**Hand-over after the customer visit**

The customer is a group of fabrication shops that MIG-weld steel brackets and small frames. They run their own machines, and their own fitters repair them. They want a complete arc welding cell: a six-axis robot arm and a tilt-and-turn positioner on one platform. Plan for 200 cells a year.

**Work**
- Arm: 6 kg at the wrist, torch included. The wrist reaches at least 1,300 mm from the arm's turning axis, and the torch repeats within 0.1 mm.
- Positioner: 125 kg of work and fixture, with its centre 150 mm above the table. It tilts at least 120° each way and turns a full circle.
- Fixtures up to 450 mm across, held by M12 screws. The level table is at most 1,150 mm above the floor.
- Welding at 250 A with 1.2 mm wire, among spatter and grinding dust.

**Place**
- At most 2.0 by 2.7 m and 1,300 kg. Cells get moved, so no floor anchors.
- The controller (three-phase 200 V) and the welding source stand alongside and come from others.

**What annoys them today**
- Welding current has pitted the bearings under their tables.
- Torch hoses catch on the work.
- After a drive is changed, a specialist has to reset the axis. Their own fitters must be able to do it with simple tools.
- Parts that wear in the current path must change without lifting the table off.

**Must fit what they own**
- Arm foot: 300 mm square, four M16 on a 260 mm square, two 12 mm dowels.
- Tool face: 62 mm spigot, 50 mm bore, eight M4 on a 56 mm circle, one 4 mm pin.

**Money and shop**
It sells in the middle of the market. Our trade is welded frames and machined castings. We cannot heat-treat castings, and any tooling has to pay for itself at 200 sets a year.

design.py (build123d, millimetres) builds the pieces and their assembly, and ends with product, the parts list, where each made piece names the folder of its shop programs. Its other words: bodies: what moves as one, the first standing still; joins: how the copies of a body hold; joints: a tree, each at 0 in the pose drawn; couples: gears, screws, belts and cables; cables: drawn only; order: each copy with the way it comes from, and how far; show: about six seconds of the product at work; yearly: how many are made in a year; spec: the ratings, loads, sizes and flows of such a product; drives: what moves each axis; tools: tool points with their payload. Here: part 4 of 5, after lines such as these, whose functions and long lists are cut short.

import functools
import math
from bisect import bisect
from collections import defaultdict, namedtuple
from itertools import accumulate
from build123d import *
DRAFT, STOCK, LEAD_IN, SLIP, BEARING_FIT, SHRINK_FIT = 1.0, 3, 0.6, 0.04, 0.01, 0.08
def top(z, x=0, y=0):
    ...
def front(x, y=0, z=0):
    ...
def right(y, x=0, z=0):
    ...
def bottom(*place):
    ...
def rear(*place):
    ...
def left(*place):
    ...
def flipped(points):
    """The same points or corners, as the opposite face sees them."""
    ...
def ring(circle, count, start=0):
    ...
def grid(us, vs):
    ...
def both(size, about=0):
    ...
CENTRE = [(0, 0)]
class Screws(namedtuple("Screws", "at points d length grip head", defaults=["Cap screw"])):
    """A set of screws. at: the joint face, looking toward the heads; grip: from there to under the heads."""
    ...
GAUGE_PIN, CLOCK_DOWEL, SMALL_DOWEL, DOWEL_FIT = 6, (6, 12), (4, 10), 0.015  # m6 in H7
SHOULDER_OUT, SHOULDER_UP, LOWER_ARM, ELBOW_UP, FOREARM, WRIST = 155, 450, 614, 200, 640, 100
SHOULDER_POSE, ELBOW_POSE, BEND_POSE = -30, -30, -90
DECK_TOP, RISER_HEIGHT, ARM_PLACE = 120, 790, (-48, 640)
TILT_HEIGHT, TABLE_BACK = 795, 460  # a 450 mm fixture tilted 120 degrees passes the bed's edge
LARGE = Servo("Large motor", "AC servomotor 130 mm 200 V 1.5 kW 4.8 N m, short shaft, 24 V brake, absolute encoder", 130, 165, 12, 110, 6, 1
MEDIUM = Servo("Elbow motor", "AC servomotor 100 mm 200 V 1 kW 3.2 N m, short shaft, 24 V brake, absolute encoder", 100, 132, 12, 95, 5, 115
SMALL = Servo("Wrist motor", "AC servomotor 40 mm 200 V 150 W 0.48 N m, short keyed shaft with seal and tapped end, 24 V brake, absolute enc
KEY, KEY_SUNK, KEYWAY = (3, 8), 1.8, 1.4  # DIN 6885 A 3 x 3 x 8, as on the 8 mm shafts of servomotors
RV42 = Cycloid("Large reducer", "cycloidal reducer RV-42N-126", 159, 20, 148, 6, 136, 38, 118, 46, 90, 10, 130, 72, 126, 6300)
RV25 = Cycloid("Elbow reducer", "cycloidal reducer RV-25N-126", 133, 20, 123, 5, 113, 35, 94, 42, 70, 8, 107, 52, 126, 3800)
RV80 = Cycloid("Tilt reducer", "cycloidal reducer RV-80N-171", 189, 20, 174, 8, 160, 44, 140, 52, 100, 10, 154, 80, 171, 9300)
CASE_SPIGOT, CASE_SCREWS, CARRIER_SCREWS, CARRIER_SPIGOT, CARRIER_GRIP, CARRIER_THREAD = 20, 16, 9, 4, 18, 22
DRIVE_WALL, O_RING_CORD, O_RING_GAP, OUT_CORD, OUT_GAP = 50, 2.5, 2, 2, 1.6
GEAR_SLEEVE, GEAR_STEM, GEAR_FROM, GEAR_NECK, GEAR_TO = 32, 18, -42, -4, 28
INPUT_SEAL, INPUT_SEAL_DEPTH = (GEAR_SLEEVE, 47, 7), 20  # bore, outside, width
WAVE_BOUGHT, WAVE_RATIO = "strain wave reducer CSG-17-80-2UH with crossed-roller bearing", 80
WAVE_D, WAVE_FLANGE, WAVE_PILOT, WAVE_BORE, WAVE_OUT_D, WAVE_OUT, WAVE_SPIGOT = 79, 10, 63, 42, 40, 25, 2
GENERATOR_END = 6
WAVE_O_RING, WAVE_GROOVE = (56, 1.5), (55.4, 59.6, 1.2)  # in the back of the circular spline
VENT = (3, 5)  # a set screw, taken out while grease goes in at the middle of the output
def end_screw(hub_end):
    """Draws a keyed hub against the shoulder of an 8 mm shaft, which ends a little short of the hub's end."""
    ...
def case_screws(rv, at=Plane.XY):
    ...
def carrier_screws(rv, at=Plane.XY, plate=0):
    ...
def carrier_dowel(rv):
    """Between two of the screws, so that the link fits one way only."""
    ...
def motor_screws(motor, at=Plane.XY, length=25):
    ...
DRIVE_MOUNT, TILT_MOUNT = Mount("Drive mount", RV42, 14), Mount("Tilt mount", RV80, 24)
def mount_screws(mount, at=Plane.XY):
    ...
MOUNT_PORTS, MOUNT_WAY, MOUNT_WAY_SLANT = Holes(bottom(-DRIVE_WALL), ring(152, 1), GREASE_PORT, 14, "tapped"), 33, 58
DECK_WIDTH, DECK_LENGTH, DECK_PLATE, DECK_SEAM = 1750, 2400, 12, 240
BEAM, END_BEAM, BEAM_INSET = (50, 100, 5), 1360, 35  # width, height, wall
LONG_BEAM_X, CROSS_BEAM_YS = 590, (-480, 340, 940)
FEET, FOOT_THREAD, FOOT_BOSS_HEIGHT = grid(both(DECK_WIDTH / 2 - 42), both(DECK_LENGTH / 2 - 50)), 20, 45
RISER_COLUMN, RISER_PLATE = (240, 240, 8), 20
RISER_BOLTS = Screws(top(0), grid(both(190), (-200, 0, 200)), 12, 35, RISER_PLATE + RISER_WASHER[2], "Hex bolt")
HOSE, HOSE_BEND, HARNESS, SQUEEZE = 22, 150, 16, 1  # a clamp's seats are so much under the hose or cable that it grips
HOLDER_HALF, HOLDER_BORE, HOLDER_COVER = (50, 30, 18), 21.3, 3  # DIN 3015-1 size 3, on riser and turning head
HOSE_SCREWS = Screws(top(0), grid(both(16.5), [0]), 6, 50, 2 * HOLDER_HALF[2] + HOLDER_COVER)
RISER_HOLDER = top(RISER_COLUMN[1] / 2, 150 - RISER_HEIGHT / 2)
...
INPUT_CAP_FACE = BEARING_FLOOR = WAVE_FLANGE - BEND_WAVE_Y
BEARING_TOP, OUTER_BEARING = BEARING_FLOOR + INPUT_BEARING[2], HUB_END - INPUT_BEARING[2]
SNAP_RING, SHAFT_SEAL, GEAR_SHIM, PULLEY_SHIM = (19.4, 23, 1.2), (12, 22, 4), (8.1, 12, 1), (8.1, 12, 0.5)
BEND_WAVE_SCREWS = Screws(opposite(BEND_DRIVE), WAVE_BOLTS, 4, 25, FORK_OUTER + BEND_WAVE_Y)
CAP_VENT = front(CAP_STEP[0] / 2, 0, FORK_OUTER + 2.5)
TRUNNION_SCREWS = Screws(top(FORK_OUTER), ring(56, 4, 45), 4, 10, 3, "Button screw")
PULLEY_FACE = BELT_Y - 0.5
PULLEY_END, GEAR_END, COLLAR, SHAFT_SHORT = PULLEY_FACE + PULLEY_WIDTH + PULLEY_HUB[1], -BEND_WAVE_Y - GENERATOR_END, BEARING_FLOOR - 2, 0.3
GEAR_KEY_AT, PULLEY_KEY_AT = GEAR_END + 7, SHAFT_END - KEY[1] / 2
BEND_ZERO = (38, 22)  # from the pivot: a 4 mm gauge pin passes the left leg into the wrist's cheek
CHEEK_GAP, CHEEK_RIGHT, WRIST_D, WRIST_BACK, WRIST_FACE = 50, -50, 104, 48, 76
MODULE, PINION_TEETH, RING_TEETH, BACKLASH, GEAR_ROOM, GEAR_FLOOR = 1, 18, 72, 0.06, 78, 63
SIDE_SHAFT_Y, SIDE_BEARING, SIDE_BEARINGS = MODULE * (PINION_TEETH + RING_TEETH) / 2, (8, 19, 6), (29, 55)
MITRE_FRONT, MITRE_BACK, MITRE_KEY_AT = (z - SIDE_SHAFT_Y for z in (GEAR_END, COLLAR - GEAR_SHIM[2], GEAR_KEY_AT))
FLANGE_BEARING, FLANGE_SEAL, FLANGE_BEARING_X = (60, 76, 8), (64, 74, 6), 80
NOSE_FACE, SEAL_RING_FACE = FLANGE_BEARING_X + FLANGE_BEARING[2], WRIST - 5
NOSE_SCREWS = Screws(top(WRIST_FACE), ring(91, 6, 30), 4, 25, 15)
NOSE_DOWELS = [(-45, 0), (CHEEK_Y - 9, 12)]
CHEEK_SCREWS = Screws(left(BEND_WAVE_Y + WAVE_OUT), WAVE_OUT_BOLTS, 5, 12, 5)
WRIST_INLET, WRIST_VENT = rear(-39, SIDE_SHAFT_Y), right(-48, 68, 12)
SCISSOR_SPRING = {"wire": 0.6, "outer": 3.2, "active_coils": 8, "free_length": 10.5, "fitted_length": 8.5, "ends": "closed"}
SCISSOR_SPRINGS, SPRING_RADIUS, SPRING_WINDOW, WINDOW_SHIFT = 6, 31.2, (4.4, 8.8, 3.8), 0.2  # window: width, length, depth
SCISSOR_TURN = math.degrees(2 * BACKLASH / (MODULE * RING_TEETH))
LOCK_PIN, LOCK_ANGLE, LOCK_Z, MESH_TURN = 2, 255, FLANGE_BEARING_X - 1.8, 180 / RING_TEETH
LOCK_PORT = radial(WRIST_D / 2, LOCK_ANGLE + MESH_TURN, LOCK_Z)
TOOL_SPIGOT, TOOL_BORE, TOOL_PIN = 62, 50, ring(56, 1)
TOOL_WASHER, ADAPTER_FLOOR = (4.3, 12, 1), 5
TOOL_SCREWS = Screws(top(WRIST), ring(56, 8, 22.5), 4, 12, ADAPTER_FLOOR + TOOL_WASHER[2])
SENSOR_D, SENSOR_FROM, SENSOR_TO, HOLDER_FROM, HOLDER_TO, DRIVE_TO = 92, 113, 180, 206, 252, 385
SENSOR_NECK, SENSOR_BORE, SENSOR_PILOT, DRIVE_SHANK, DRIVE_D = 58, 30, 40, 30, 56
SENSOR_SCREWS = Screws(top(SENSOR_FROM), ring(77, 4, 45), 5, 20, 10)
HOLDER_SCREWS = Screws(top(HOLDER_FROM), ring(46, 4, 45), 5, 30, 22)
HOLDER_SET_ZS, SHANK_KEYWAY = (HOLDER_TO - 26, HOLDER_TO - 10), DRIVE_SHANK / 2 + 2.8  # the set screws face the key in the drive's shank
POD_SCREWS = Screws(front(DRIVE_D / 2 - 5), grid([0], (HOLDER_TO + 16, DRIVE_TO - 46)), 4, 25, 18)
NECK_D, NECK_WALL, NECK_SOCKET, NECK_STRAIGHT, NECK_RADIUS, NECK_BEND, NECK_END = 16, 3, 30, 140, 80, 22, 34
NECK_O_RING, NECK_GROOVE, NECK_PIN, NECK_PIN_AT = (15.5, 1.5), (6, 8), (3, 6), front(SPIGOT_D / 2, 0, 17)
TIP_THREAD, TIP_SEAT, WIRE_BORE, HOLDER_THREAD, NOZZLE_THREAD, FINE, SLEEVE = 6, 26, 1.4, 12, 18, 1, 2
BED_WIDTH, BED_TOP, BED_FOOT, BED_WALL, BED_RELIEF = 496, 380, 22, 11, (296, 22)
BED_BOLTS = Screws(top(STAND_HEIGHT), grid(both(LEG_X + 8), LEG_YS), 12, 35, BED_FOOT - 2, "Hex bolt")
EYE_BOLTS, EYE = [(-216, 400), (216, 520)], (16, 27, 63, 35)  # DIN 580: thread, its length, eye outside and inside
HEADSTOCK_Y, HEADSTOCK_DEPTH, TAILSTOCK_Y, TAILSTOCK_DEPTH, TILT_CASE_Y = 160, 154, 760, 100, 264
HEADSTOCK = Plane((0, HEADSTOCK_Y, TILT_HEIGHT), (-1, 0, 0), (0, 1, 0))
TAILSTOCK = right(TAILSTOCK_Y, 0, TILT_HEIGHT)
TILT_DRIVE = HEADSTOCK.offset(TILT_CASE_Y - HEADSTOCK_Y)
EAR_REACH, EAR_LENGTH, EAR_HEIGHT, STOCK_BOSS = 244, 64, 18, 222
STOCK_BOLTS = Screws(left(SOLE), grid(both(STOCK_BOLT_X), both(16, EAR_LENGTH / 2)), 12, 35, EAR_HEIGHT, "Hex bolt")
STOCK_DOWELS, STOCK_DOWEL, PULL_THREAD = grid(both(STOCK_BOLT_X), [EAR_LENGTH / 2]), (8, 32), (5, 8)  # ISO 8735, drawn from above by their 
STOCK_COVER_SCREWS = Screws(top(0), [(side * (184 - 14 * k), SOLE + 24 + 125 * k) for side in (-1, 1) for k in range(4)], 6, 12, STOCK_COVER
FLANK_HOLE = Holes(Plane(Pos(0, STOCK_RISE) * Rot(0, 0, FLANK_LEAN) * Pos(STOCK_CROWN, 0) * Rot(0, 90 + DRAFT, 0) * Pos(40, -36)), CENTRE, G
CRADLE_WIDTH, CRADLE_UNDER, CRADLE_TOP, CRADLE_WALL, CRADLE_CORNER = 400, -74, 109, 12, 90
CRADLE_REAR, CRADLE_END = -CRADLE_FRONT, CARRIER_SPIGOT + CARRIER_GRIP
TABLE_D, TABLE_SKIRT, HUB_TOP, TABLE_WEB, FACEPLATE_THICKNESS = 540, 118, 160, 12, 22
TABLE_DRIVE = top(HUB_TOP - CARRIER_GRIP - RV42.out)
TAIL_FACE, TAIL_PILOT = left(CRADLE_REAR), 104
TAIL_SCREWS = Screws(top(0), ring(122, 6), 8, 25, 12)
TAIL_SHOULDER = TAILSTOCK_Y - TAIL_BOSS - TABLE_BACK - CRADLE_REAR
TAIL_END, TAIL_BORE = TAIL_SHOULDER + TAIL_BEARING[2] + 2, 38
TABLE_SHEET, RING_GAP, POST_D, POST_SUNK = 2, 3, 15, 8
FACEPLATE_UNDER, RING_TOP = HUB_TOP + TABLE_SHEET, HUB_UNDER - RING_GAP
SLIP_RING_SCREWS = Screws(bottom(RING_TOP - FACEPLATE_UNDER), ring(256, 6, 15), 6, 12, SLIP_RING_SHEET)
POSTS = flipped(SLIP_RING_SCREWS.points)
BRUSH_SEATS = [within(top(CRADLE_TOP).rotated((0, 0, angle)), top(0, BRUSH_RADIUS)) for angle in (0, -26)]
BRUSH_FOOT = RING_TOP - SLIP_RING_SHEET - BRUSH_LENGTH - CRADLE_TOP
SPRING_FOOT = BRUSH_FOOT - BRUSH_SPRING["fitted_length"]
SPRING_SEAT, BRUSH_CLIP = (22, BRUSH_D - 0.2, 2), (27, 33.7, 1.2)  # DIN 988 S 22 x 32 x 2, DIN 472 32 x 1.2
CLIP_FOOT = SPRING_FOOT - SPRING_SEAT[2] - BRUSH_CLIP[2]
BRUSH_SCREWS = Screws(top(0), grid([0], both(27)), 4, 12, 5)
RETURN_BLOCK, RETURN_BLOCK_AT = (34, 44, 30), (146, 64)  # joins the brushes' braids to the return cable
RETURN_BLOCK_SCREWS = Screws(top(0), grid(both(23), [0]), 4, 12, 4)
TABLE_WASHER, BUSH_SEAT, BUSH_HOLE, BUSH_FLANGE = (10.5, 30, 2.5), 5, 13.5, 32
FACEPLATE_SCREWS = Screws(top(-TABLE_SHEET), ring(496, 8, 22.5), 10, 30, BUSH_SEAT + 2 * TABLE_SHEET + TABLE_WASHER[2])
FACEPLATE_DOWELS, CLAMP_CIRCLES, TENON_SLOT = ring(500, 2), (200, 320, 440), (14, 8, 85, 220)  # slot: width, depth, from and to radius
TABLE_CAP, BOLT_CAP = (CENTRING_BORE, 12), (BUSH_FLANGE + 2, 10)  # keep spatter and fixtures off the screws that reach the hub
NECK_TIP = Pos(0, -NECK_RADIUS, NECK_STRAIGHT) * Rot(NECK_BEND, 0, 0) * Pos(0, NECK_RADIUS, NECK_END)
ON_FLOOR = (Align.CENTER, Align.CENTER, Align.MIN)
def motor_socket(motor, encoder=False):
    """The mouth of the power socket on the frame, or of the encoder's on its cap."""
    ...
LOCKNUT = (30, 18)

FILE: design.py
def make_flat_washer(size):
    bore, outside, thickness = size
    with BuildPart() as washer:
        Cylinder(outside / 2, thickness, align=ON_FLOOR)
        Hole(bore / 2)
    return washer.part


def make_snap_ring(size):
    with BuildPart() as snap_ring:
        add(make_flat_washer(size))
        Box(size[1], round(size[1] / 4), 3 * size[2], align=(Align.MIN, Align.CENTER, Align.CENTER), mode=Mode.SUBTRACT)
    return snap_ring.part


def make_key():
    with BuildPart() as key:
        with BuildSketch():
            SlotOverall(KEY[1], KEY[0], rotation=90)
        extrude(amount=KEY[0])
    return key.part


# ---------------------------------------------------------------- Where the links stand

ARM = RISER * Pos(0, 0, RISER_HEIGHT) * Rot(0, 0, -90)
LOWER = ARM * Pos(SHOULDER_OUT, 0, SHOULDER_UP) * Rot(0, SHOULDER_POSE, 0)
ELBOW = LOWER * Pos(0, 0, LOWER_ARM) * Rot(0, -ELBOW_POSE, 0)
BARREL, FORE = ELBOW * ROLL.location, ELBOW * Pos(0, 0, ELBOW_UP)
HAND = FORE * Pos(FOREARM, 0, 0) * Rot(0, -BEND_POSE, 0)
TOOL = HAND * front(0).location
CRADLE = POSITIONER * Pos(0, TABLE_BACK, TILT_HEIGHT)
TILT, TABLE = POSITIONER * TILT_DRIVE.location, CRADLE * TABLE_DRIVE.location
UP, DOWN = (0, 0, 1), (0, 0, -1)

places, bodies = defaultdict(list), defaultdict(list, ground=[])
joins, joints, couples, drives, motors, outlets = [], [], [], [], {}, {}


def point(frame, *at):
    return [round(v, 3) for v in (frame * Pos(*at)).position]


def heading(frame, way=UP):
    return [round(v, 5) for v in ((frame * Pos(*way)).position - frame.position).normalized()]


def copy_of(piece, link, place, **joined):
    """One more copy of a piece; joined: the kind of join, and the copy or copies that it is joined to."""
    places[piece].append(place)
    name = f"{piece}-{len(places[piece])}"
    bodies[link].append(name)
    for kind, others in joined.items():
        joins.extend([name, other, kind] for other in ([others] if isinstance(others, str) else others))
    return name


def last(piece):
    return f"{piece}-{len(places[piece])}"


def step(names, frame, way=UP, travel=40):
    return {"put": names, "from": heading(frame, way), "travel": travel}


def put(piece, link, place, way=UP, travel=40, **joined):
    return step([copy_of(piece, link, place, **joined)], place, way, travel)


def put_all(piece, link, frame, points, way=UP, travel=40, **joined):
    return step([copy_of(piece, link, frame * Pos(*at), **joined) for at in points], frame, way, travel)


def screw_in(screws, link, frame, deep=2):
    # Screws are torqued and set with thread locker; those of the reducers are class 12.9, and their conical washers are not drawn
    return put_all(f"{screws.head} M{screws.d}x{screws.length}", link, frame * screws.at.offset(screws.grip).location, screws.points, travel=screws.length + deep)


def and_then(straight, frame, way):
    """A step whose way out goes on round a corner."""
    return {"put": straight["put"], "path": [[straight["travel"] * v for v in straight["from"]], [math.hypot(*way) * v for v in heading(frame, way)]]}


def set_screw(d, length, link, frame, tip, deep=2):
    return screw_in(Screws(tip, CENTRE, d, length, length, "Set screw"), link, frame, deep)


def group(name, steps, frame, way=UP, travel=60):
    return [{"group": name, "steps": steps}, step(["@" + name], frame, way, travel)]


def bearing(name, inner_link, outer_link, place, way, travel, shaft=(), seat=()):
    """shaft, seat: where the rings are pressed; a ring that is not floats."""
    return step([copy_of(f"{name} inner ring", inner_link, place, press=shaft), copy_of(f"{name} outer ring", outer_link, place, press=seat)], place, way, travel)


def put_key(link, shaft, middle):
    return put("Key", link, shaft * front(SMALL.shaft / 2 - KEY_SUNK, 0, middle).location, travel=10)


def end_screw_steps(link, hub_end, deep=2):
    return [put("End washer", link, hub_end, travel=3), screw_in(end_screw(Plane.XY), link, hub_end, deep)]


def gland_steps(glands, link, frame):
    for name, (at, d) in glands.items():
        outlets[name] = link, frame * at.offset(GLANDS[d][1]).location
    return [put(f"Gland {d}", link, frame * at.location, travel=GLAND_THREAD + 4) for at, d in glands.values()]


def earth_steps(screw, frame):
    return [put_all(f"Earth lug {screw.d}", "ground", frame, screw.points), screw_in(screw, "ground", frame)]


def hose_holder_steps(link, seat):
    height = 2 * HOLDER_HALF[2]
    return [put("Hose holder", link, seat), put("Hose holder", link, seat * bottom(height).location, DOWN), put("Holder cover", link, seat * Pos(0, 0, height)), screw_in(HOSE_SCREWS, link, seat)]


def hinge(name, on, moves, frame, way=UP, limits=None, pose=0):
    joints.append({"name": name, "type": "hinge", "on": on, "moves": moves, "at": point(frame), "axis": heading(frame, way),
                   **({"range": [limit - pose for limit in limits]} if limits else {})})


def servo(axis, motor, link, frame, travel=60):
    motors[axis] = motor, link, frame
    parts = [copy_of(f"{motor.name} {part}", f"{axis} rotor" if part == "rotor" else link, frame) for part in ("stator", "rotor", "brake", "encoder")]
    hinge(f"{axis} rotor", link, f"{axis} rotor", frame)
    drives.append({"joint": axis, "by": parts[:2], **dict(zip(("rated", "peak", "speed", "with"), RATINGS[axis])), "brake": True})
    return step(parts, frame, DOWN, travel)


hinge("turn", "ground", "head", ARM * Pos(0, 0, HEAD_UNDER), limits=(-170, 170))
hinge("shoulder", "head", "lower arm", ARM * SHOULDER_DRIVE.location, DOWN, (-90, 155), SHOULDER_POSE)
hinge("elbow", "lower arm", "elbow", ELBOW * ELBOW_DRIVE.location, UP, (-85, 150), ELBOW_POSE)
hinge("roll", "elbow", "forearm", BARREL * Pos(0, 0, ROLL_BEARING_X), limits=(-150, 150))
hinge("bend", "forearm", "wrist", HAND, (0, -1, 0), (-135, 90), BEND_POSE)
hinge("twist", "wrist", "flange", TOOL * Pos(0, 0, FLANGE_BEARING_X), limits=(-210, 210))
hinge("tilt", "ground", "cradle", TILT, limits=(-135, 135))
hinge("table", "cradle", "table", TABLE, limits=(-200, 200))
# Rated and peak N m, degrees a second: the lesser of the gearing's rating and the motor's torque x ratio x efficiency
RATINGS = {"turn": (412, 1029, 230), "shoulder": (412, 1029, 200), "elbow": (245, 612, 230), "roll": (27, 56, 430), "bend": (26, 56, 430),
           "twist": (5.2, 11.5, 630, "bend"), "tilt": (650, 1950, 80), "table": (412, 1029, 160)}


# ---------------------------------------------------------------- Order of assembly

def cycloid_drive(axis, rv, motor, frame, housing, link, carrier_link, sockets=90, pose=0, aside=None):
    """aside: the way by which the motor comes, where there is no room behind it."""
    turned, carrier, rotor = frame * Rot(0, 0, sockets), frame * Rot(0, 0, -pose), f"{axis} rotor"
    behind = [servo(axis, motor, link, turned * Pos(0, 0, -DRIVE_WALL), 165 if aside else 200), screw_in(motor_screws(motor, top(-DRIVE_WALL)), link, frame, motor.length + 30)]
    steps = [put("Input seal", link, frame * bottom(INPUT_SEAL_DEPTH - DRIVE_WALL).location, press=housing),
             put(f"{rv.name} O-ring", link, frame * Pos(0, 0, -CASE_SPIGOT - O_RING_GAP / 2)),
             step([copy_of(f"{rv.name} case", link, frame), copy_of(f"{rv.name} carrier", carrier_link, carrier),
                   copy_of(f"{rv.name} input gear", rotor, turned)], frame, UP, 60),
             screw_in(case_screws(rv), link, frame), *[and_then(each, frame, aside) if aside else each for each in behind],
             screw_in(Screws(top(GEAR_TO), CENTRE, 6, 50, 0), rotor, frame), put(f"{rv.name} face ring", carrier_link, frame * Pos(0, 0, rv.out + OUT_GAP / 2)),
             put_all("Dowel 6", carrier_link, carrier * Pos(0, 0, rv.out - CLOCK_DOWEL[1] / 2), carrier_dowel(rv), press=last(f"{rv.name} carrier"))]
    # The reducer is bought whole: its teeth, cranks, discs and main bearings are not drawn
    couples.append({"follows": rotor, "drive": axis, "ratio": -rv.ratio if axis in ("shoulder", "elbow") else rv.ratio,
                    "between": [last(f"{rv.name} input gear"), last(f"{rv.name} carrier")], "unit": True})
    return steps


def mounted_drive(axis, mount, frame, link, carrier_link, sockets, aside=None, port="Grease nipple", port_angle=0):
    seat = frame * Rot(0, 0, port_angle)
    steps = [put(mount.name, link, seat), put_all(port, link, seat * MOUNT_PORTS.at.location, MOUNT_PORTS.points)]
    return [*group(f"{axis} mount", steps, frame, UP, 80), screw_in(mount_screws(mount), link, frame),
            *cycloid_drive(axis, mount.rv, LARGE, frame, last(mount.name), link, carrier_link, sockets, aside=aside)]


def generator_steps(link, frame):
    """The wave generator is keyed and screwed to its shaft before it goes into the reducer."""
    return [put("Wave generator", link, frame), *end_screw_steps(link, frame * Pos(0, 0, GENERATOR_END))]


def wave_unit(frame, link, output_link, way, pose=0):
    return step([copy_of("Circular spline", link, frame), copy_of("Flexspline", output_link, frame * Rot(0, 0, -pose))], frame, way, 50)


def wave_o_ring(frame, link, way):
    return put("Wave O-ring", link, frame * Pos(0, 0, WAVE_GROOVE[2] / 2 - WAVE_FLANGE), way)


def wave_couple(axis, input_link):
    couples.append({"follows": input_link, "drive": axis, "ratio": -WAVE_RATIO, "between": [last("Wave generator"), last("Flexspline")], "unit": True})


def platform_steps():
    under = DECK_TOP - DECK_PLATE
    beams, bosses = Pos(0, 0, under - BEAM[1] / 2), Pos(0, 0, under - FOOT_BOSS_HEIGHT)
    decks = ["Deck-1", "Rear deck-1"]
    return [put("Deck", "ground", Pos(0, 0, under)), put("Rear deck", "ground", Pos(0, 0, under), weld=decks[0]),
            *[put("End beam", "ground", beams * Pos(0, y), DOWN, 5, weld=decks[y > DECK_SEAM]) for y in both(DECK_LENGTH / 2 - BEAM_INSET)],
            put_all("Long beam", "ground", beams * Rot(0, 0, 90), grid([0], both(LONG_BEAM_X)), DOWN, 5, weld=[*decks, "End beam-1", "End beam-2"]),
            *[put("Cross beam", "ground", beams * Pos(0, y), DOWN, 5, weld=[decks[y > DECK_SEAM], "Long beam-1", "Long beam-2"]) for y in CROSS_BEAM_YS],
            *[put("Foot boss", "ground", bosses * Pos(x, y), DOWN, weld=decks[y > DECK_SEAM]) for x, y in FEET],
            *[each for k, foot in enumerate(FEET) for each in group(f"foot {k + 1}", [
                put("Levelling foot", "ground", Pos(*foot)), put("Locknut", "ground", bosses * Pos(*foot, -LOCKNUT[1]), travel=60)], bosses, DOWN, 40)]]


def riser_steps():
    steps = [put("Riser foot", "ground", RISER),
             put("Riser column", "ground", COLUMN, (1, 0, 0), weld="Riser foot-1"),
             put("Riser top", "ground", ARM * Pos(0, 0, -RISER_PLATE), weld="Riser column-1")]
    return [*group("riser", steps, RISER), put_all("Washer M12", "ground", RISER * Pos(0, 0, RISER_PLATE), RISER_BOLTS.points), screw_in(RISER_BOLTS, "ground", RISER),
            put_all("Dowel 12", "ground", ARM * Pos(0, 0, -DOWEL[1] / 2), BASE_DOWELS, press="Riser top-1"), *hose_holder_steps("ground", COLUMN * RISER_HOLDER.location)]


def stand_steps():
    steps, legs = [], {}
    for (x, y), foot in zip(grid(both(LEG_X), LEG_YS), STAND_FEET):
        steps.append(put("Stand foot", "ground", foot))
        steps.append(put("Stand leg", "ground", foot * Pos(0, 0, STAND_FOOT_PLATE + LEG / 2) * Rot(0, -90, 0), (1, 0, 0), weld=last("Stand foot")))
        legs[x, y] = last("Stand leg")
    feet, steps = steps[::2], steps[1::2]
    for x in both(LEG_X):
        for a, b in zip(LEG_YS, LEG_YS[1:]):
            steps.append(put("Side rail", "ground", POSITIONER * Pos(x, (a + b) / 2, LOW_RAIL_Z) * Rot(0, 0, 90), weld=[legs[x, a], legs[x, b]]))
    for y in LEG_YS:
        pair = [legs[x, y] for x in both(LEG_X)]
        if y != LEG_YS[1]:
            steps.append(put("Cross rail", "ground", POSITIONER * Pos(0, y, LOW_RAIL_Z), weld=pair))
        steps.append(put("Cross rail", "ground", POSITIONER * Pos(0, y, HIGH_RAIL_Z), weld=pair))
    for x, turn in zip(both(LEG_X), (90, -90)):
        steps.append(put("Top strip", "ground", POSITIONER * Pos(x, STAND_LENGTH / 2, STAND_HEIGHT - STAND_STRIP / 2) * Rot(0, 0, turn), weld=[legs[x, y] for y in LEG_YS]))
    steps.append(step([foot["put"][0] for foot in feet], POSITIONER, DOWN))
    return [put("Junction box", "ground", JUNCTION), screw_in(JUNCTION_SCREWS, "ground", JUNCTION), *gland_steps(JUNCTION_GLANDS, "ground", JUNCTION), *earth_steps(DECK_EARTH, JUNCTION),
            *group("stand", steps, POSITIONER), *[screw_in(STAND_BOLT, "ground", foot) for foot in STAND_FEET]]


CONNECTORS = ARM * PANEL.offset(GASKET_FITTED).location
BOARD = CONNECTORS * bottom(-STANDOFF, *BOARD_PLACE).location
BATTERY_SEAT = CONNECTORS * bottom(0, *BATTERY_PLACE).location
SOCKETS = [CONNECTORS * Pos(u, 0, PANEL_SHEET + GASKET_FITTED) for u in SOCKET_US]


def base_steps():
    base = [put("Base", "ground", ARM), *earth_steps(BASE_EARTH, ARM * BASE_EARTH_AT.location),
            put("Tube union", "ground", ARM * TURN_INLET.location, travel=130), put("Tube nipple", "ground", ARM * TURN_NIPPLE.location),
            *[each for seat in TRACKS for each in (put("Loop track", "ground", ARM * seat.location, travel=BASE_TOP), screw_in(TRACK_SCREWS, "ground", ARM * seat.location, BASE_TOP))],
            put("Anchor bush", "ground", ARM * Rot(0, 0, LOOP_ANCHOR) * right(LOOP_CLAMP[0] / 2, LOOP_LANES[1], ANCHOR_Z).location, (0, 1, 0), BASE_TOP),
            *[each for seat in ANCHORS for each in clamp_steps(["Loop clamp"], ANCHOR_SCREW, "ground", ARM * seat.location, BASE_TOP)]]
    head = [put("Turning head", "head", ARM), *mounted_drive("turn", DRIVE_MOUNT, ARM * TURN_DRIVE.location, "head", "ground", 90, port="Grease plug", port_angle=90),
            screw_in(STOP_SCREW, "head", ARM),
            *[put(bush, "head", ARM * Rot(0, 0, way) * Pos(WAY_RADIUS, 0, HEAD_UNDER), DOWN, press="Turning head-1")
              for bush, way in zip((*["Harness bush"] * 3, "Lead bush"), [side * way for side in (-1, 1) for way in LOOP_WAYS])],
            *group("base", base, ARM, DOWN, 80), screw_in(carrier_screws(RV42, TURN_DRIVE), "ground", ARM)]
    panel = [put("Connector plate", "ground", CONNECTORS),
             *[each for socket in SOCKETS for each in (put("Socket gasket", "ground", socket * Pos(0, 0, -GASKET_FITTED)),
                                                       put("Socket", "ground", socket), screw_in(SOCKET_SCREWS, "ground", socket))],
             *earth_steps(PANEL_EARTH, CONNECTORS * PANEL_EARTH_AT.location), put("Base comb", "ground", CONNECTORS * bottom(0).location), screw_in(BASE_COMB_SCREWS.on(bottom(0)), "ground", CONNECTORS, 30),
             put("Battery", "ground", BATTERY_SEAT), screw_in(BATTERY_SCREWS, "ground", BATTERY_SEAT),
             put_all("Standoff", "ground", BOARD * Pos(0, 0, -STANDOFF), BOARD_HOLES), put("Backup board", "ground", BOARD),
             screw_in(Screws(top(0), BOARD_HOLES, 3, 6, BOARD_THICKNESS), "ground", BOARD)]
    lead_box = [put("Lead bracket", "head", ARM * right(BRACKET_Y + BRACKET_SHEET).location), put("Lead box", "head", ARM * LEAD_BOX_AT.location), screw_in(LEAD_BOX_SCREWS, "head", ARM),
                *gland_steps(LEAD_GLANDS, "head", ARM * LEAD_BOX_AT.location)]
    return [*group("base and head", head, ARM), *[and_then(screw_in(BASE_BOLTS._replace(points=[at]), "ground", ARM), ARM, (*at, 0)) for at in BASE_BOLTS.points],
            put("Panel gasket", "ground", ARM * PANEL.location), *group("connector panel", panel, CONNECTORS, UP, 70), screw_in(PANEL_SCREWS, "ground", CONNECTORS),
            *[put("Plug", "ground", socket, clamp=f"Socket-{k + 1}") for k, socket in enumerate(SOCKETS)],  # the socket's locking levers, which clamp it, are not drawn
            *cycloid_drive("shoulder", RV42, LARGE, ARM * SHOULDER_DRIVE.location, "Turning head-1", "head", "lower arm", pose=SHOULDER_POSE),
            put("Grease nipple", "head", ARM * SHOULDER_NIPPLE.location),
            *group("lead box", lead_box, ARM, (0, 1, 0)), screw_in(BRACKET_SCREWS, "head", ARM), *hose_holder_steps("head", ARM * HEAD_HOLDER.location)]


def hub_steps(plate, rv, at):
    floor = LOWER * at.offset(rv.out + CARRIER_GRIP).location
    return [put(plate, "lower arm", floor), screw_in(carrier_screws(rv, at, LOAD_PLATE), "lower arm", LOWER), put("Grease plug", "lower arm", floor)]


def clamp_steps(parts, screws, link, seat, travel=60):
    return [*[put(part, link, seat, travel=travel) for part in parts], put_all("Washer M6", link, seat * Pos(0, 0, screws.grip - CLAMP_WASHER[2]), screws.points, travel=travel),
            screw_in(screws, link, seat, travel - screws.length)]


def lower_arm_steps():
    return [put("Lower arm", "lower arm", LOWER, (0, -1, 0), 60), *hub_steps("Shoulder load plate", *ARM_HUBS[0][:2]),
            put_all("Core plug", "lower arm", LOWER * right(CORE_PLUG_Y).location, grid([0], CORE_HOLES), DOWN, 20, press="Lower arm-1"),
            *[each for seat in CLAMP_SEATS for each in clamp_steps(["Clamp wedge", "Harness clamp"], CLAMP_SCREWS, "lower arm", LOWER * seat.location)]]


SIDE_FACE = ELBOW * right(SIDE_PAD_Y - SIDE_SHEET).location

def elbow_steps():
    nose, cap = BARREL * Pos(0, 0, BARREL_FRONT), BARREL * bottom(CAP_FACE).location
    housing = [put("Elbow housing", "elbow", ELBOW), *cycloid_drive("elbow", RV25, MEDIUM, ELBOW * ELBOW_DRIVE.location, "Elbow housing-1", "elbow", "lower arm", pose=ELBOW_POSE),
               put("Grease nipple", "elbow", ELBOW * ELBOW_NIPPLE.location)]
    shaft = [put("Roll shaft", "forearm", BARREL), bearing("Roll bearing", "forearm", "elbow", BARREL * Pos(0, 0, ROLL_BEARING_X), UP, 40, "Roll shaft-1"),
             put_all("Dowel 6", "forearm", BARREL * ROOT_SCREWS.at.offset(-CLOCK_DOWEL[1] / 2).location, ROOT_DOWEL, press="Roll shaft-1"),
             put("Grease nipple", "forearm", BARREL * CRANK_NIPPLE.location, travel=150), put("Crank bush", "forearm", BARREL * Pos(0, -WEB_WAY[0], CRANK_REAR), DOWN, press="Roll shaft-1"),
             put("Lead drum", "forearm", BARREL, DOWN), screw_in(DRUM_SCREWS, "forearm", BARREL, 30)]
    retainer = [put("Roll retainer", "elbow", nose), put("Roll seal", "elbow", nose * Pos(0, 0, RETAINER - ROLL_SEAL[2]), press="Roll retainer-1")]
    wave, rotor = BARREL * Pos(0, 0, ROLL_WAVE_X), Rot(0, 0, 90)
    cup = [put("Motor cup", "elbow", BARREL), set_screw(*VENT, "elbow", BARREL, bottom(ROLL_MOTOR_X + VENT[1], *CUP_VENT)),
           servo("roll", SMALL, "elbow", BARREL * Pos(0, 0, ROLL_MOTOR_X) * rotor, 110), screw_in(motor_screws(SMALL, top(ROLL_MOTOR_X), 10), "elbow", BARREL),
           *generator_steps("roll rotor", wave * rotor), wave_o_ring(wave, "elbow", UP), wave_unit(wave, "elbow", "forearm", UP), screw_in(ROLL_WAVE_SCREWS, "elbow", BARREL)]
    wave_couple("roll", "roll rotor")
    return [*group("elbow", housing, ELBOW, (0, 1, 0)), *hub_steps("Elbow load plate", *ARM_HUBS[1][:2]),
            *group("roll shaft", shaft, BARREL, UP, 150), *group("roll retainer", retainer, BARREL), screw_in(RETAINER_SCREWS, "elbow", nose),
            {"put": [copy_of("Cable tie", "elbow", FORE * Pos(0, 0, -TIE_DROP), tie="Elbow housing-1")], "in_place": "tied"},
            *group("roll drive", cup, BARREL, DOWN, 130), screw_in(CUP_SCREWS, "elbow", ELBOW), screw_in(CRANK_SCREWS, "forearm", BARREL, 140),
            put("Forearm", "forearm", FORE, (1, 0, 0)), screw_in(ROOT_SCREWS, "forearm", BARREL, 260),
            put("Bulkhead gasket", "forearm", BARREL * Pos(0, 0, FORK_ROOT), travel=220), put("Conduit tube", "forearm", BARREL, travel=530), screw_in(BULKHEAD_SCREWS, "forearm", BARREL, 220),
            *clamp_steps(["Port wedge", "Port cap"], PORT_SCREWS, "elbow", ELBOW * HOSE_PORT.location),
            put("Rear cap", "elbow", cap, travel=70), screw_in(CAP_SCREWS, "elbow", cap),
            put("Side plate", "elbow", ELBOW * right(SIDE_PAD_Y).location), screw_in(SIDE_PLATE_SCREWS, "elbow", ELBOW),
            put("Plug block", "elbow", SIDE_FACE * Pos(*PLUG_BLOCK_AT)), screw_in(PLUG_BLOCK_SCREWS, "elbow", SIDE_FACE * Pos(*PLUG_BLOCK_AT)),
            put("Port bush", "elbow", SIDE_FACE * Pos(*SIDE_PORT, -SIDE_SHEET), press="Side plate-1"), put("Side comb", "elbow", SIDE_FACE), screw_in(SIDE_COMB_SCREWS, "elbow", SIDE_FACE),
            put("Side box", "elbow", SIDE_FACE, travel=100), screw_in(SIDE_BOX_SCREWS, "elbow", SIDE_FACE)]


def input_cartridge(housing, link, frame, shimmed=False):
    """An input shaft in the cap or the trunnion: one bearing held by a snap ring, the lip seal on its sleeve, and the second bearing under the belt."""
    seat, shaft = f"{housing}-1", [put("Input shaft", link, frame)]
    if shimmed:
        shaft.append(put("Gear shim", link, frame * Pos(0, 0, COLLAR - GEAR_SHIM[2]), DOWN))
    shaft += [put_key(link, frame, GEAR_KEY_AT), bearing("Input bearing", link, "forearm", frame * Pos(0, 0, BEARING_FLOOR), UP, 35, last("Input shaft"), seat),
              put("Seal sleeve", link, frame)]
    return [put(housing, "forearm", frame), *group(link, shaft, frame), put("Snap ring", "forearm", frame * Pos(0, 0, BEARING_TOP), snap=seat),
            put("Shaft seal", "forearm", frame * Pos(0, 0, OUTER_BEARING - SHAFT_SEAL[2] - 0.5), press=seat),
            bearing("Input bearing", link, "forearm", frame * Pos(0, 0, OUTER_BEARING), UP, 35, last("Input shaft"), seat)]


def belt_drive(axis, belt, turned):
    name, link, rotor = axis.capitalize(), f"{axis} shaft", f"{axis} rotor"
    face = FORE * fork_face(belt.side).location
    plate = FORE * fork_face(belt.side, FORK_OUTER, motor_x(belt), MOTOR_RISE).location
    seat = plate * Rot(0, 0, 90)
    pulley = seat * bottom(PULLEY_FACE + PULLEY_WIDTH - FORK_OUTER).location
    motor = [put("Motor plate", "forearm", plate), servo(axis, SMALL, "forearm", seat), screw_in(motor_screws(SMALL, length=8), "forearm", seat)]
    couples.append({"follows": rotor, "drive": link, "between": [f"{name} motor pulley-1", f"{name} pulley-1"], "belt": f"{name} belt-1"})
    return [*group(f"{axis} motor", motor, seat, UP, 135), screw_in(MOTOR_PLATE_SCREWS, "forearm", plate),
            put("Pulley shim", link, turned * Pos(0, 0, HUB_END)), put_key(link, turned, PULLEY_KEY_AT),
            put(f"{name} pulley", link, turned * Pos(0, 0, PULLEY_FACE)), *end_screw_steps(link, turned * Pos(0, 0, PULLEY_END)),
            put(f"{name} belt", "forearm", face * Pos(0, 0, BELT_Y - FORK_OUTER)),  # tensioned afterwards by the motor plate's slots
            put(f"{name} motor pulley", rotor, pulley, DOWN), *end_screw_steps(rotor, seat * Pos(0, 0, PULLEY_END - FORK_OUTER)),
            # The cover is bedded on liquid sealant, which is not drawn
            put("Left fork cover" if belt.side > 0 else "Right fork cover", "forearm", face), screw_in(cover_screws(belt.side), "forearm", face)]


def wrist_steps():
    bend_side, twist_side = (FORE * fork_face(side, 0, FOREARM).location for side in (-1, 1))
    side_shaft = TOOL * Pos(SIDE_SHAFT_Y, 0)
    apex, toe, wave = twist_side * Pos(0, 0, SIDE_SHAFT_Y), bottom(MITRE_FRONT).location, FORE * BEND_DRIVE.location
    hinge("bend shaft", "forearm", "bend shaft", bend_side * Pos(0, 0, FORK_OUTER))
    # The twist shaft runs in the forearm's trunnion, on the bend axis; its turn is counted from the wrist, so its motor also follows the bend
    hinge("twist shaft", "wrist", "twist shaft", twist_side * Pos(0, 0, FORK_OUTER))
    hinge("side shaft", "wrist", "side shaft", side_shaft * Pos(0, 0, SIDE_BEARINGS[1]))
    pinion = [put("Pinion shaft", "side shaft", side_shaft),
              bearing("Side bearing", "side shaft", "wrist", side_shaft * Pos(0, 0, SIDE_BEARINGS[1]), DOWN, 60, "Pinion shaft-1", "Wrist body-1"),
              put("Bearing spacer", "side shaft", side_shaft, DOWN, 55),
              bearing("Side bearing", "side shaft", "wrist", side_shaft * Pos(0, 0, SIDE_BEARINGS[0]), DOWN, 35, "Pinion shaft-1", "Wrist body-1"),
              put("Gear spacer", "side shaft", side_shaft, DOWN), put("Gear shim", "side shaft", side_shaft * Pos(0, 0, MITRE_BACK), DOWN), put_key("side shaft", side_shaft, MITRE_KEY_AT)]
    meshed = TOOL * Rot(0, 0, MESH_TURN)
    spring = left(-SCISSOR_SPRING["fitted_length"] / 2, SPRING_RADIUS, FLANGE_BEARING_X - SPRING_WINDOW[2] + SCISSOR_SPRING["outer"] / 2).location
    gears = [put("Ring gear", "flange", meshed * Rot(0, 0, SCISSOR_TURN), press="Tool flange-1"),  # shrunk on warm
             put("Scissor gear", "flange", meshed * Rot(0, 0, -SCISSOR_TURN)),
             step([copy_of("Scissor spring", "flange", meshed * Rot(0, 0, 360 * k / SCISSOR_SPRINGS) * spring) for k in range(SCISSOR_SPRINGS)], TOOL)]
    flange = [put("Tool flange", "flange", TOOL), bearing("Flange bearing", "flange", "wrist", TOOL * Pos(0, 0, FLANGE_BEARING_X), DOWN, 35, "Tool flange-1", "Wrist nose-1"),
              put("Wrist nose", "wrist", TOOL, DOWN), put("Thrust pad", "wrist", side_shaft, DOWN, press="Wrist nose-1"), *group("scissor gears", gears, TOOL, DOWN)]
    mitre, (washer, screw) = put("Mitre gear", "side shaft", side_shaft, DOWN, 14), end_screw_steps("side shaft", side_shaft * toe, 55)
    wrist = [put("Wrist body", "wrist", HAND), *group("pinion", pinion, TOOL, UP, 75), *[and_then(each, HAND, (0, 45, 0)) for each in (mitre, washer)], screw,
             put("Grease plug", "wrist", HAND * WRIST_INLET.location), put("Vent plug", "wrist", HAND * WRIST_VENT.location),
             bearing("Pivot bearing", "forearm", "wrist", twist_side * Pos(0, 0, CHEEK_Y - PIVOT_BEARING[2]), UP, 20, seat="Wrist body-1"),
             put("Hose guide", "wrist", TOOL), put("Bore seal", "wrist", TOOL * bottom(GEAR_FLOOR).location, DOWN, press="Wrist body-1"),
             put_all("Dowel 4", "wrist", TOOL * Pos(0, 0, WRIST_FACE - SMALL_DOWEL[1] / 2), NOSE_DOWELS, press="Wrist body-1"), *group("flange", flange, TOOL),
             set_screw(*VENT, "wrist", TOOL, LOCK_PORT.offset(-VENT[1])),
             put("Seal ring", "wrist", TOOL), screw_in(NOSE_SCREWS, "wrist", TOOL), put("Flange seal", "wrist", TOOL * Pos(0, 0, SEAL_RING_FACE - FLANGE_SEAL[2]), press="Seal ring-1")]
    steps = [*group("wrist", wrist, FORE, (1, 0, 0), 120), wave_unit(wave, "forearm", "wrist", DOWN, BEND_POSE), wave_o_ring(wave, "forearm", DOWN),
             *group("input cap", [*input_cartridge("Input cap", "bend shaft", bend_side), set_screw(*VENT, "forearm", bend_side, CAP_VENT.offset(-VENT[1])), *generator_steps("bend shaft", wave)], bend_side),
             screw_in(BEND_WAVE_SCREWS, "forearm", FORE),
             *[and_then(each, HAND, (-90, 0, 0)) for each in (put("Grease plug", "wrist", HAND * CHEEK_SCREWS.at.offset(CHEEK_SCREWS.grip).location, travel=30), screw_in(CHEEK_SCREWS, "wrist", HAND, 20))],
             put("End plug", "wrist", HAND * left(CHEEK_GAP / 2 + 0.5).location, DOWN, 15, press="Wrist body-1"),
             *group("trunnion", [*input_cartridge("Wrist trunnion", "twist shaft", twist_side, shimmed=True), put("Mitre gear", "twist shaft", apex, DOWN),
                                 *end_screw_steps("twist shaft", apex * toe)], twist_side), screw_in(TRUNNION_SCREWS, "forearm", twist_side),
             put_all("Blanking plug", "forearm", twist_side * Pos(0, 0, FORK_OUTER), flipped([BEND_ZERO]), press="Forearm-1")]
    wave_couple("bend", "bend shaft")
    couples.append({"follows": "side shaft", "drive": "twist", "ratio": -RING_TEETH / PINION_TEETH, "between": ["Pinion shaft-1", "Ring gear-1"]})
    couples.append({"follows": "twist shaft", "drive": "side shaft", "ratio": -1, "between": ["Mitre gear-2", "Mitre gear-1"]})
    return [*steps, *belt_drive("bend", BEND_BELT, bend_side), *belt_drive("twist", TWIST_BELT, twist_side)]


TORCH_NECK = TOOL * Pos(0, 0, DRIVE_TO - NECK_SOCKET)


def torch_steps():
    tip = TORCH_NECK * NECK_TIP
    neck = [put("Neck coupling", "flange", TORCH_NECK), put("Dowel 3", "flange", TORCH_NECK * NECK_PIN_AT.offset(-NECK_PIN[1] / 2).location, press="Neck coupling-1"), put("Union nut", "flange", TORCH_NECK),
            put("Torch neck", "flange", TORCH_NECK, solder="Neck coupling-1"), put("Tip holder", "flange", tip, solder="Torch neck-1"),  # both silver brazed by flame
            put("Neck O-ring", "flange", TORCH_NECK * Pos(0, 0, sum(NECK_GROOVE) / 2), DOWN),
            {"put": [copy_of("Neck sleeve", "flange", TORCH_NECK, press="Torch neck-1")], "along": "Torch neck-1"},
            {"put": [copy_of("Nut boot", "flange", TORCH_NECK, press="Union nut-1")], "along": "Torch neck-1"},
            put("Nozzle insulator", "flange", tip), put("Contact tip", "flange", tip * Pos(0, 0, TIP_SEAT)),
            put("Gas nozzle", "flange", tip, travel=55)]
    adapter = [put("Torch adapter", "flange", TOOL), put_all("Adapter insert", "flange", TOOL, SENSOR_SCREWS.points, DOWN, press="Torch adapter-1")]
    return [put_all("Dowel 4", "flange", TOOL * Pos(0, 0, WRIST - 6), TOOL_PIN, press="Tool flange-1"), *group("adapter", adapter, TOOL),
            put_all("Washer M4", "flange", TOOL * Pos(0, 0, WRIST + ADAPTER_FLOOR), TOOL_SCREWS.points), screw_in(TOOL_SCREWS, "flange", TOOL, 10),
            put("Collision sensor", "flange", TOOL), screw_in(SENSOR_SCREWS, "flange", TOOL, 90), put("Sensor boot", "flange", TOOL),
            put("Torch holder", "flange", TOOL), screw_in(HOLDER_SCREWS, "flange", TOOL, 30),
            put("Wire drive", "flange", TOOL, UP, 50), put("Wire drive motor", "flange", TOOL, (1, 0, 0)), screw_in(POD_SCREWS, "flange", TOOL),
            *[set_screw(6, 20, "flange", TOOL, rear((SLIP - DRIVE_SHANK) / 2, 0, z)) for z in HOLDER_SET_ZS],
            *group("neck", neck, TOOL)]


def stock_cover_steps(stock, depth):
    face = POSITIONER * stock.offset(-depth).location * Rot(0, 180, 0)
    return [put("Stock cover", "ground", face), screw_in(STOCK_COVER_SCREWS, "ground", face)]


BRUSHES = [CRADLE * seat.location for seat in BRUSH_SEATS]
RETURN_SEAT = CRADLE * bottom(CRADLE_TOP - CRADLE_WALL, *RETURN_BLOCK_AT).location


def brush_steps(k):
    parts = [put(piece, "cradle", BRUSHES[k] * Pos(0, 0, z), DOWN, 220) for piece, z in (("Brush", BRUSH_FOOT), ("Brush spring", SPRING_FOOT), ("Spring seat", SPRING_FOOT - SPRING_SEAT[2]))]
    return [and_then(each, CRADLE, (300, 0, 0)) for each in (*parts, put("Brush circlip", "cradle", BRUSHES[k] * Pos(0, 0, CLIP_FOOT), DOWN, 220, snap=f"Brush holder-{k + 1}"))]


def stock_steps(name, stock):
    return [put_all("Pull dowel", "ground", stock * STOCK_BOLTS.at.offset(-STOCK_DOWEL[1] / 2).location, STOCK_DOWELS, press=["Bed-1", f"{name}-1"]), screw_in(STOCK_BOLTS, "ground", stock)]


def positioner_steps():
    headstock, tailstock = (POSITIONER * plane.location for plane in (HEADSTOCK, TAILSTOCK))
    tail, under, faceplate = (CRADLE * plane.location for plane in (TAIL_FACE, bottom(RING_TOP), top(FACEPLATE_UNDER)))
    hub_top = CRADLE * Pos(0, 0, HUB_TOP)
    table = [put("Table hub", "table", CRADLE), put_all("Ceramic dowel", "table", hub_top * Pos(0, 0, -DOWEL[1] / 2), FACEPLATE_DOWELS, press="Table hub-1"),
             put("Table insulator", "table", hub_top), put("Faceplate", "table", faceplate), put_all("Table bush", "table", faceplate, FACEPLATE_SCREWS.points),
             put_all("Washer M10", "table", faceplate * Pos(0, 0, BUSH_SEAT + TABLE_SHEET), FACEPLATE_SCREWS.points), screw_in(FACEPLATE_SCREWS, "table", faceplate),
             put_all("Bolt cap", "table", faceplate * bottom(FACEPLATE_THICKNESS - 0.2).location, FACEPLATE_SCREWS.points, DOWN, press="Faceplate-1"),
             put_all("Ring post", "table", CRADLE * Pos(0, 0, RING_TOP), POSTS, DOWN, 60, press="Faceplate-1"),
             *[put("Slip ring", "table", under * Rot(0, 0, turn)) for turn in (0, 180)], screw_in(SLIP_RING_SCREWS, "table", faceplate, 20)]
    return [put("Bed", "ground", POSITIONER), screw_in(BED_BOLTS, "ground", POSITIONER),
            put("Headstock", "ground", headstock, (0, 1, 0)), *stock_steps("Headstock", headstock), *mounted_drive("tilt", TILT_MOUNT, TILT, "ground", "cradle", 180),
            put("Cradle", "cradle", CRADLE, (0, 1, 0)), and_then(screw_in(carrier_screws(RV80), "cradle", TILT, 60), POSITIONER, (0, 0, -140)),
            and_then(put("Grease plug", "cradle", TILT * Pos(0, 0, RV80.out + CARRIER_GRIP)), POSITIONER, (0, 0, -140)),
            put("Tail trunnion", "cradle", tail), screw_in(TAIL_SCREWS, "cradle", tail), put("Trunnion bush", "cradle", tail * bottom(TAIL_END).location, DOWN, press="Tail trunnion-1"),
            bearing("Tail bearing", "cradle", "ground", tail * Pos(0, 0, TAIL_SHOULDER), UP, 30, "Tail trunnion-1"),
            *[put("Tail shim", "ground", tailstock * STOCK_BOLTS.at.location * Pos(0, EAR_LENGTH / 2) * Rot(0, 0, turn)) for turn in (0, 180)],
            put("Tailstock", "ground", tailstock, DOWN), *stock_steps("Tailstock", tailstock),
            *[and_then(each, CRADLE, (300, 0, 0)) for each in (put("Return block", "cradle", RETURN_SEAT, travel=200), screw_in(RETURN_BLOCK_SCREWS, "cradle", RETURN_SEAT, 190))],
            *mounted_drive("table", DRIVE_MOUNT, TABLE, "cradle", "table", 90, (450, 0, 0)),
            *[each for brush in BRUSHES for each in (put("Brush holder", "cradle", brush), screw_in(BRUSH_SCREWS, "cradle", brush))],
            *group("table", table, CRADLE), screw_in(carrier_screws(RV42), "table", TABLE, 30), put("Grease plug", "table", hub_top),
            put("Table cap", "table", faceplate * bottom(TABLE_CAP[1]).location, DOWN, press="Faceplate-1"), *brush_steps(0), *brush_steps(1),
            put("Grease plug", "ground", headstock * FLANK_HOLE.at.location), *stock_cover_steps(HEADSTOCK, HEADSTOCK_DEPTH), *stock_cover_steps(TAILSTOCK, TAILSTOCK_DEPTH),
            put_all("Eye bolt", "ground", POSITIONER * Pos(0, 0, BED_TOP), EYE_BOLTS)]


order = [*platform_steps(), *riser_steps(), *stand_steps(), *base_steps(), *lower_arm_steps(), *elbow_steps(), *wrist_steps(), *torch_steps(), *positioner_steps()]


# ---------------------------------------------------------------- Cables

def via(link, frame, *points):
    return [(link, Vector(point(frame, *at))) for at in points]


def cable(d, *runs, finish="black rubber"):
    stops = [stop for run in runs for stop in run]
    legs = [(b - a).normalized() for (_, a), (_, b) in zip(stops, stops[1:])]
    ways = [(before + after).normalized() for before, after in zip([legs[0], *legs], [*legs, legs[-1]])]
    return {"d": d, "finish": finish, "through": [[link, list(at), [round(v, 4) for v in way]] for (link, at), way in zip(stops, ways)]}


def into_motor(axis, encoder, straight):
    motor, link, frame = motors[axis]
    return via(link, frame * motor_socket(motor, encoder).location, (0, 0, straight), (0, 0, 0))


def round_base(radius, *stations):
    return [(*ring(2 * radius, 1, angle)[0], z) for angle, z in stations]


def rolling_loop(lane, side, d):
    """From the clamp along the track, up and back, and up through the head's hole. side: 1 on the arm's left, -1 on its right."""
    radius, way, turn = LOOP_LANES[lane], side * LOOP_WAYS[lane], side * LOOP_TURN
    bend, floor = -side * math.degrees(LOOP_BEND / radius), BASE_FLOOR + TRACK_FLOOR + d / 2
    lying = [*[(side * angle, ANCHOR_Z) for angle in both(-6, LOOP_ANCHOR)], *[(turn + side * angle, floor) for angle in range(75, 0, -15)]]
    back = [(turn + bend * u, floor + LOOP_BEND * (1 + v)) for u, v in ring(2, 8, -90)[:5]]
    upper = [(turn + side * angle, floor + 2 * LOOP_BEND) for angle in range(18, 80, 18)]
    up = [(way + bend * (1 + u), floor + LOOP_BEND * (3 + v)) for u, v in ring(2, 8, 180)[2::-1]]
    return [*via("ground", ARM, *round_base(radius, *lying, *back[:3])),
            *via("head", ARM, *round_base(radius, *back[3:], *upper, up[0]), *round_base((radius + 3 * WAY_RADIUS) / 4, up[1]), *round_base(WAY_RADIUS, up[2], (way, HEAD_FLOOR - 20), (way, HEAD_FLOOR + 30)))]


def side_by_side(side, *stations):
    """One of two cables along stations (x, y, z, angle); the angle is 0 where the pair lies along X, and 90 along Y."""
    return [(x + u, y + v, z) for x, y, z, angle in stations for u, v in ring(2 * side, 1, angle)]


def from_socket(encoder, height):
    return via("ground", SOCKETS[encoder], (0, height, -12), (0, height, -40), (0, height, -52))


def from_gland(name, encoder, straight=16):
    return via(*outlets[f"{name} {'encoder' if encoder else 'power'}"], (0, 0, 0), (0, 0, straight))


def supply_cables():
    """Power and encoder cables from the base's plugs over the deck toward the controller."""
    outlet = [(0, -SOCKET_BODY[1] / 2 - down, SOCKET_BODY[2] + PLUG_HEIGHT / 2) for down in (18, 50)]
    hanging = [[(125, 310, 640), (150, 320, 410), (185, 330, 150), (140, 350, 32), (60, 360, 14)], [(130, 335, 580), (300, 350, 290), (250, 375, 50), (150, 385, 16), (60, 385, 12)]]
    return [cable(18, via("ground", SOCKETS[k], *outlet), via("ground", RISER, *hanging[k], (-200, 360 + 25 * k, 10), (-520, 260 + 25 * k, 10), (-820, 200 + 25 * k, 10))) for k in (0, 1)]


def arm_harness(encoder):
    """A rolling loop round the pedestal, up through the head, along the lower arm and into the elbow's box; a free loop beside shoulder and elbow gives each its whole range."""
    # The soft sleeve round the pair, which ends at each clamp, is not drawn
    side, apart = both(CLAMP_APART)[encoder], both(HARNESS_APART)[encoder]
    clamps = [(side, CLAMP_Y - HARNESS_OUT, z + dz) for z in CLAMP_ZS for dz in (-25, *both(CLAMP_WIDTH / 2), 25)]
    inlet = [(SIDE_INLET[0] + apart, z, SIDE_INLET[1]) for z in (85, 110, 135, PLUG_BLOCK_AT[1] - PLUG_BLOCK[1] / 2)]
    entry = [[(-166, 47, 45), (-130, 13, 32), (-97, -32, 26)], [(-168, -4, 47), (-136, -33, 34), (-108, -63, 26)]][encoder]
    rising = [[(-112, -46, 292), (-100, -74, 326), (-72, -118, 338)], [(-101, -67, 284), (-83, -83, 317), (-50, -114, 328)]][encoder]
    shoulder_loop = side_by_side(side, (-14, -150, 322, 60), (55, -170, 316, 90), (135, -176, 342, 90), (192, -180, 392, 90), (186, -186, 455, 70), (130, -198, 512, 30))
    elbow_loop = side_by_side(0.9 * side, (-14, -200, 462, -35), (-72, -190, 500, -90), (-108, -186, 548, -90), (-82, -186, 598, -90), (-20, -186, 604, -90), (48, -182, 590, -90), (96, -172, 602, -45))
    return cable(HARNESS, from_socket(encoder, HARNESS_V), via("ground", ARM, *entry), rolling_loop(1 - encoder, -1, HARNESS),
                 via("head", ARM, *rising, *shoulder_loop[:3]), via("lower arm", ARM, *shoulder_loop[3:]), via("lower arm", LOWER, *clamps, *elbow_loop[:4]), via("elbow", LOWER, *elbow_loop[4:]),
                 via("elbow", SIDE_FACE, *inlet), finish="#3c3a36 rubber")


def head_lead(encoder):
    entry = [[(-170, 56, 83), (-140, 56, 54), (-112, 67, 31)], [(-165, 10, 85), (-125, 26, 58), (-92, 47, 31)]][encoder]
    arch = [[(-101, 64, 310), (-94, 46, 385), (-90, 36, 440), (-95, 52, 476), (-106, 84, 490), (-119, 119, 475), (-124, 134, 440)],
            [(-115, 41, 310), (-118, 47, 375), (-114, 60, 425), (-102, 84, 454), (-91, 114, 454)]][encoder]
    return cable(HEAD_LEADS[encoder], from_socket(encoder, LEAD_V), via("ground", ARM, *entry), rolling_loop(encoder, 1, HEAD_LEADS[encoder]),
                 via("head", ARM, *arch), from_gland("base", encoder)[::-1])

def from_plug_block(k):
    """One of the six thin leads that go from the plug block through the port into the barrel."""
    u, v = (centre + offset for centre, offset in zip(SIDE_PORT, ring(16, 6, 30)[k]))
    edge, out = PLUG_BLOCK_AT[0] - PLUG_BLOCK[0] / 2, 34 + 7 * (0, 2, 4, 5, 3, 1)[k]
    return via("elbow", SIDE_FACE, (edge, PLUG_BLOCK_AT[1] + 6, out), (edge - 20, PLUG_BLOCK_AT[1] + 8, out), (u + 14, v, out - 6), (u, v, 10), (u, v, -8))


def roll_lead(encoder):
    z = (3, -3)[encoder]
    return cable(4, from_plug_block(2 + encoder), via("elbow", FORE, (-3, -54, z), (-8, -41, z), (-22, -36, z), (-52 - 20 * encoder, -39, 2 * z)), into_motor("roll", encoder, 6))


def wrist_lead(axis, encoder, k, out, aside):
    """From the tie in a rolling loop round the motor cup, back over the drum, inside the crank's web and journal, and outside the conduit tube to its motor. out, aside: its place in the bundle of four."""
    (middle, turn), bend, half = ROLL_LOOP, ROLL_LOOP_BEND, WRIST_LEAD / 2 + 0.05
    fixed, moving = both(bend, middle)
    # Stations: along the axis, radius, degrees up from the left, and the lead's heading from round the axis (0) to along it (90)
    held = [(7, 61, -162, 0), (2, 61, -137, 0), *[(fixed, 59, angle, 0) for angle in (-100, -65, -30, 0)]]
    rolling = [(middle - bend * u, 56, turn + math.degrees(bend * v / 56), 45 * n) for n, (u, v) in enumerate(ring(2, 8)[:5])]
    carried = [(moving, 53, 0, 180), (moving, 53, -30, 180), (moving, 47, -68, 180), (moving + 4.5, WEB_WAY[0] + 1, -84, 135),
               *[(x, WEB_WAY[0], -90, 90) for x in (CRANK_REAR - 2, CRANK_REAR + 4, WAY_SLOT[0] - 8, WAY_SLOT[0] + 3)], *[(x, ROOT_WAY[0], -90, 90) for x in (WAY_SLOT[2] + 6, ROLL_BEARING_X + 3, ROOT_X + 30, ROOT_X + 34)]]
    run = [(x + aside * half * u, *ring(2 * (r + out * half), 1, angle - math.degrees(aside * half * v / r))[0]) for x, r, angle, way in held + rolling + carried for u, v in ring(2, 1, way)]
    onward = {"bend": [[(268, 12, -29), (288, 30, -6), (304, 27, 26), (318, 17, 43)], [(270, 14, -34), (292, 36, -8), (308, 39, 26), (320, 36, 43)]],
              "twist": [[(280, -12, -29), (330, -29, -8), (380, -28, 14), (394, -21, 28), (401, -16, 41)], [(280, -14, -34), (330, -35, -9), (380, -35, 14), (394, -35, 28), (401, -35, 41)]]}[axis][encoder]
    return cable(WRIST_LEAD, from_plug_block(k), via("elbow", FORE, *run[:len(held) + 3]), via("forearm", FORE, *run[len(held) + 3:], *onward), into_motor(axis, encoder, 6))


# The hose's slack: a bight beside the riser that the head lifts as it turns, and a bow behind the elbow
TURN_LOOP = [(-175, 150, 130), (-300, 225, 100), (-440, 160, 110), (-470, 10, 215), (-390, -40, 415), (-290, 90, 585), (-230, 240, 740), (-200, 250, 910), (-190, 165, 988)]
ELBOW_LOOP = [(50, -234, -114), (-35, -240, -85), (-135, -200, -100), (-205, -100, -132), (-220, 14, -94), (-215, 68, 30), (-220, 50, 180), (-186, 24, 316), (-91, 7, 368), (-7, 0, 358)]


def through_holder(link, seat, way):
    return via(link, seat, *[(0, way * v, HOLDER_HALF[2]) for v in (-30, *both(HOLDER_HALF[1] / 2), 30)])


def hose_package():
    """Wire, gas and welding current. It is clamped on riser, head and lower arm, with a free loop for each joint, and goes on through the elbow's port, the conduit tube and the wrist."""
    clamps = [(0, CLAMP_Y - HOSE_OUT, z + dz) for z in CLAMP_ZS for dz in (-25, *both(CLAMP_WIDTH / 2), 25)]
    lowest = (HOSE_PORT.origin.X + 144, -10)
    entry = [(lowest[0] - u, 0, lowest[1] + HOSE_BEND - v) for share in (1, 0.75, 0.5, 0.25, 0) for v, u in ring(2 * HOSE_BEND, 1, share * HOSE_SLANT)]
    return cable(HOSE, via("ground", RISER, (-820, -1060, 12), (-760, -800, 12), (-660, -500, 12), (-480, -350, 22), (-260, -260, 80), (-156, -130, 140)), through_holder("ground", COLUMN * RISER_HOLDER.location, 1),
                 via("ground", RISER, *TURN_LOOP[:6]), via("head", RISER, *TURN_LOOP[6:]), through_holder("head", ARM * HEAD_HOLDER.location, -1),
                 via("head", ARM, (50, -198, 228), (122, -216, 290)), via("lower arm", ARM, (156, -228, 375), (146, -230, 462)), via("lower arm", LOWER, *clamps),
                 via("lower arm", ELBOW, *ELBOW_LOOP[:3]), via("elbow", ELBOW, *ELBOW_LOOP[3:]),
                 via("elbow", ELBOW * HOSE_PORT.location * PORT_AXIS.location, (0, 0, PORT_LENGTH + 14), (0, 0, PORT_LENGTH), (0, 0, -15)), via("elbow", FORE, *entry),
                 via("forearm", FORE, (300, 0, -4), (380, 0, 0), (FORK_ROOT, 0, 4), (560, 0, 4)), via("wrist", HAND, (22, 0, -22), (72, 0, -1)),
                 via("flange", TOOL, (0, 0, SENSOR_FROM), (0, 0, HOLDER_FROM + 10)))


def tilt_lead(encoder):
    side = (0, 16)[encoder]
    inside = [[(-20, 70, 480), (0, 100, TILT_HEIGHT - 155)], [(-30, 42, 485), (-100, 32, TILT_HEIGHT - 125), (-124, 24, TILT_HEIGHT - 50), (-108, 21, TILT_HEIGHT - 10)]][encoder]
    return cable(POSITIONER_LEADS[encoder], from_gland("tilt", encoder, 40),
                 via("ground", POSITIONER, (side - 80, 90, 92), (side - 120, -10, 110), (side - 135, -55, 210), (side - 95, -55, 340), (side - 40, -22, 418), (side - 26, 20, 432), *inside),
                 into_motor("tilt", encoder, 25))


def through_trunnion(x, z, lane):
    """Along the tilt axis, where a cable only twists; down the tailstock, out by its arch and in under the stand."""
    return [*via("cradle", CRADLE, (x, CRADLE_REAR - 8, z), (x, CRADLE_REAR + 20, z), (x, CRADLE_REAR + TAIL_END + 10, z)),
            *via("ground", POSITIONER, (x, 775, TILT_HEIGHT + z), (lane, 822, TILT_HEIGHT - 65), (lane, 820, 480), (lane, 866, 415), (lane, 960, 402), (lane, 1025, 320), (lane, 1022, 186), (lane, 950, 106), (lane, 780, 24))]


def spare_coil(z, d):
    """A lead's spare length lies in long turns beside the junction box."""
    end = [(50, -60), *ring(100, 8)[:5], (-50, -60)]
    lap = [(176 + way * u, y - way * v) for y, way in ((300, 1), (560, -1)) for u, v in end]
    return via("ground", POSITIONER, (120, 670 + z / 2, z / 2 + 6), (208, 634, z), *[(x, y, z + (d + 1) * k / len(lap)) for k, (x, y) in enumerate([*lap[-2:], *lap, *lap[:-5]])])


def table_lead(encoder):
    inside = [[(-158, 34, -50), (-128, 80, -24), (-58, 88, -6)], [(48, -100, -128), (104, -48, -80), (104, 48, -40), (54, 92, -14)]][encoder]
    d = POSITIONER_LEADS[encoder]
    return cable(d, into_motor("table", encoder, 28)[::-1], via("cradle", CRADLE, *inside), through_trunnion(*[(-9, 0, -22), (4, -9, 0)][encoder]),
                 via("ground", POSITIONER, [(-2, 706, 10), (22, 722, 10)][encoder]), spare_coil((8, 42)[encoder], d), via("ground", POSITIONER, *[[(92, 626, 32), (30, 646, 33), (-28, 612, 34)], [(100, 602, 58), (54, 618, 50), (8, 594, 40)]][encoder]), from_gland("table", encoder, 50)[::-1])
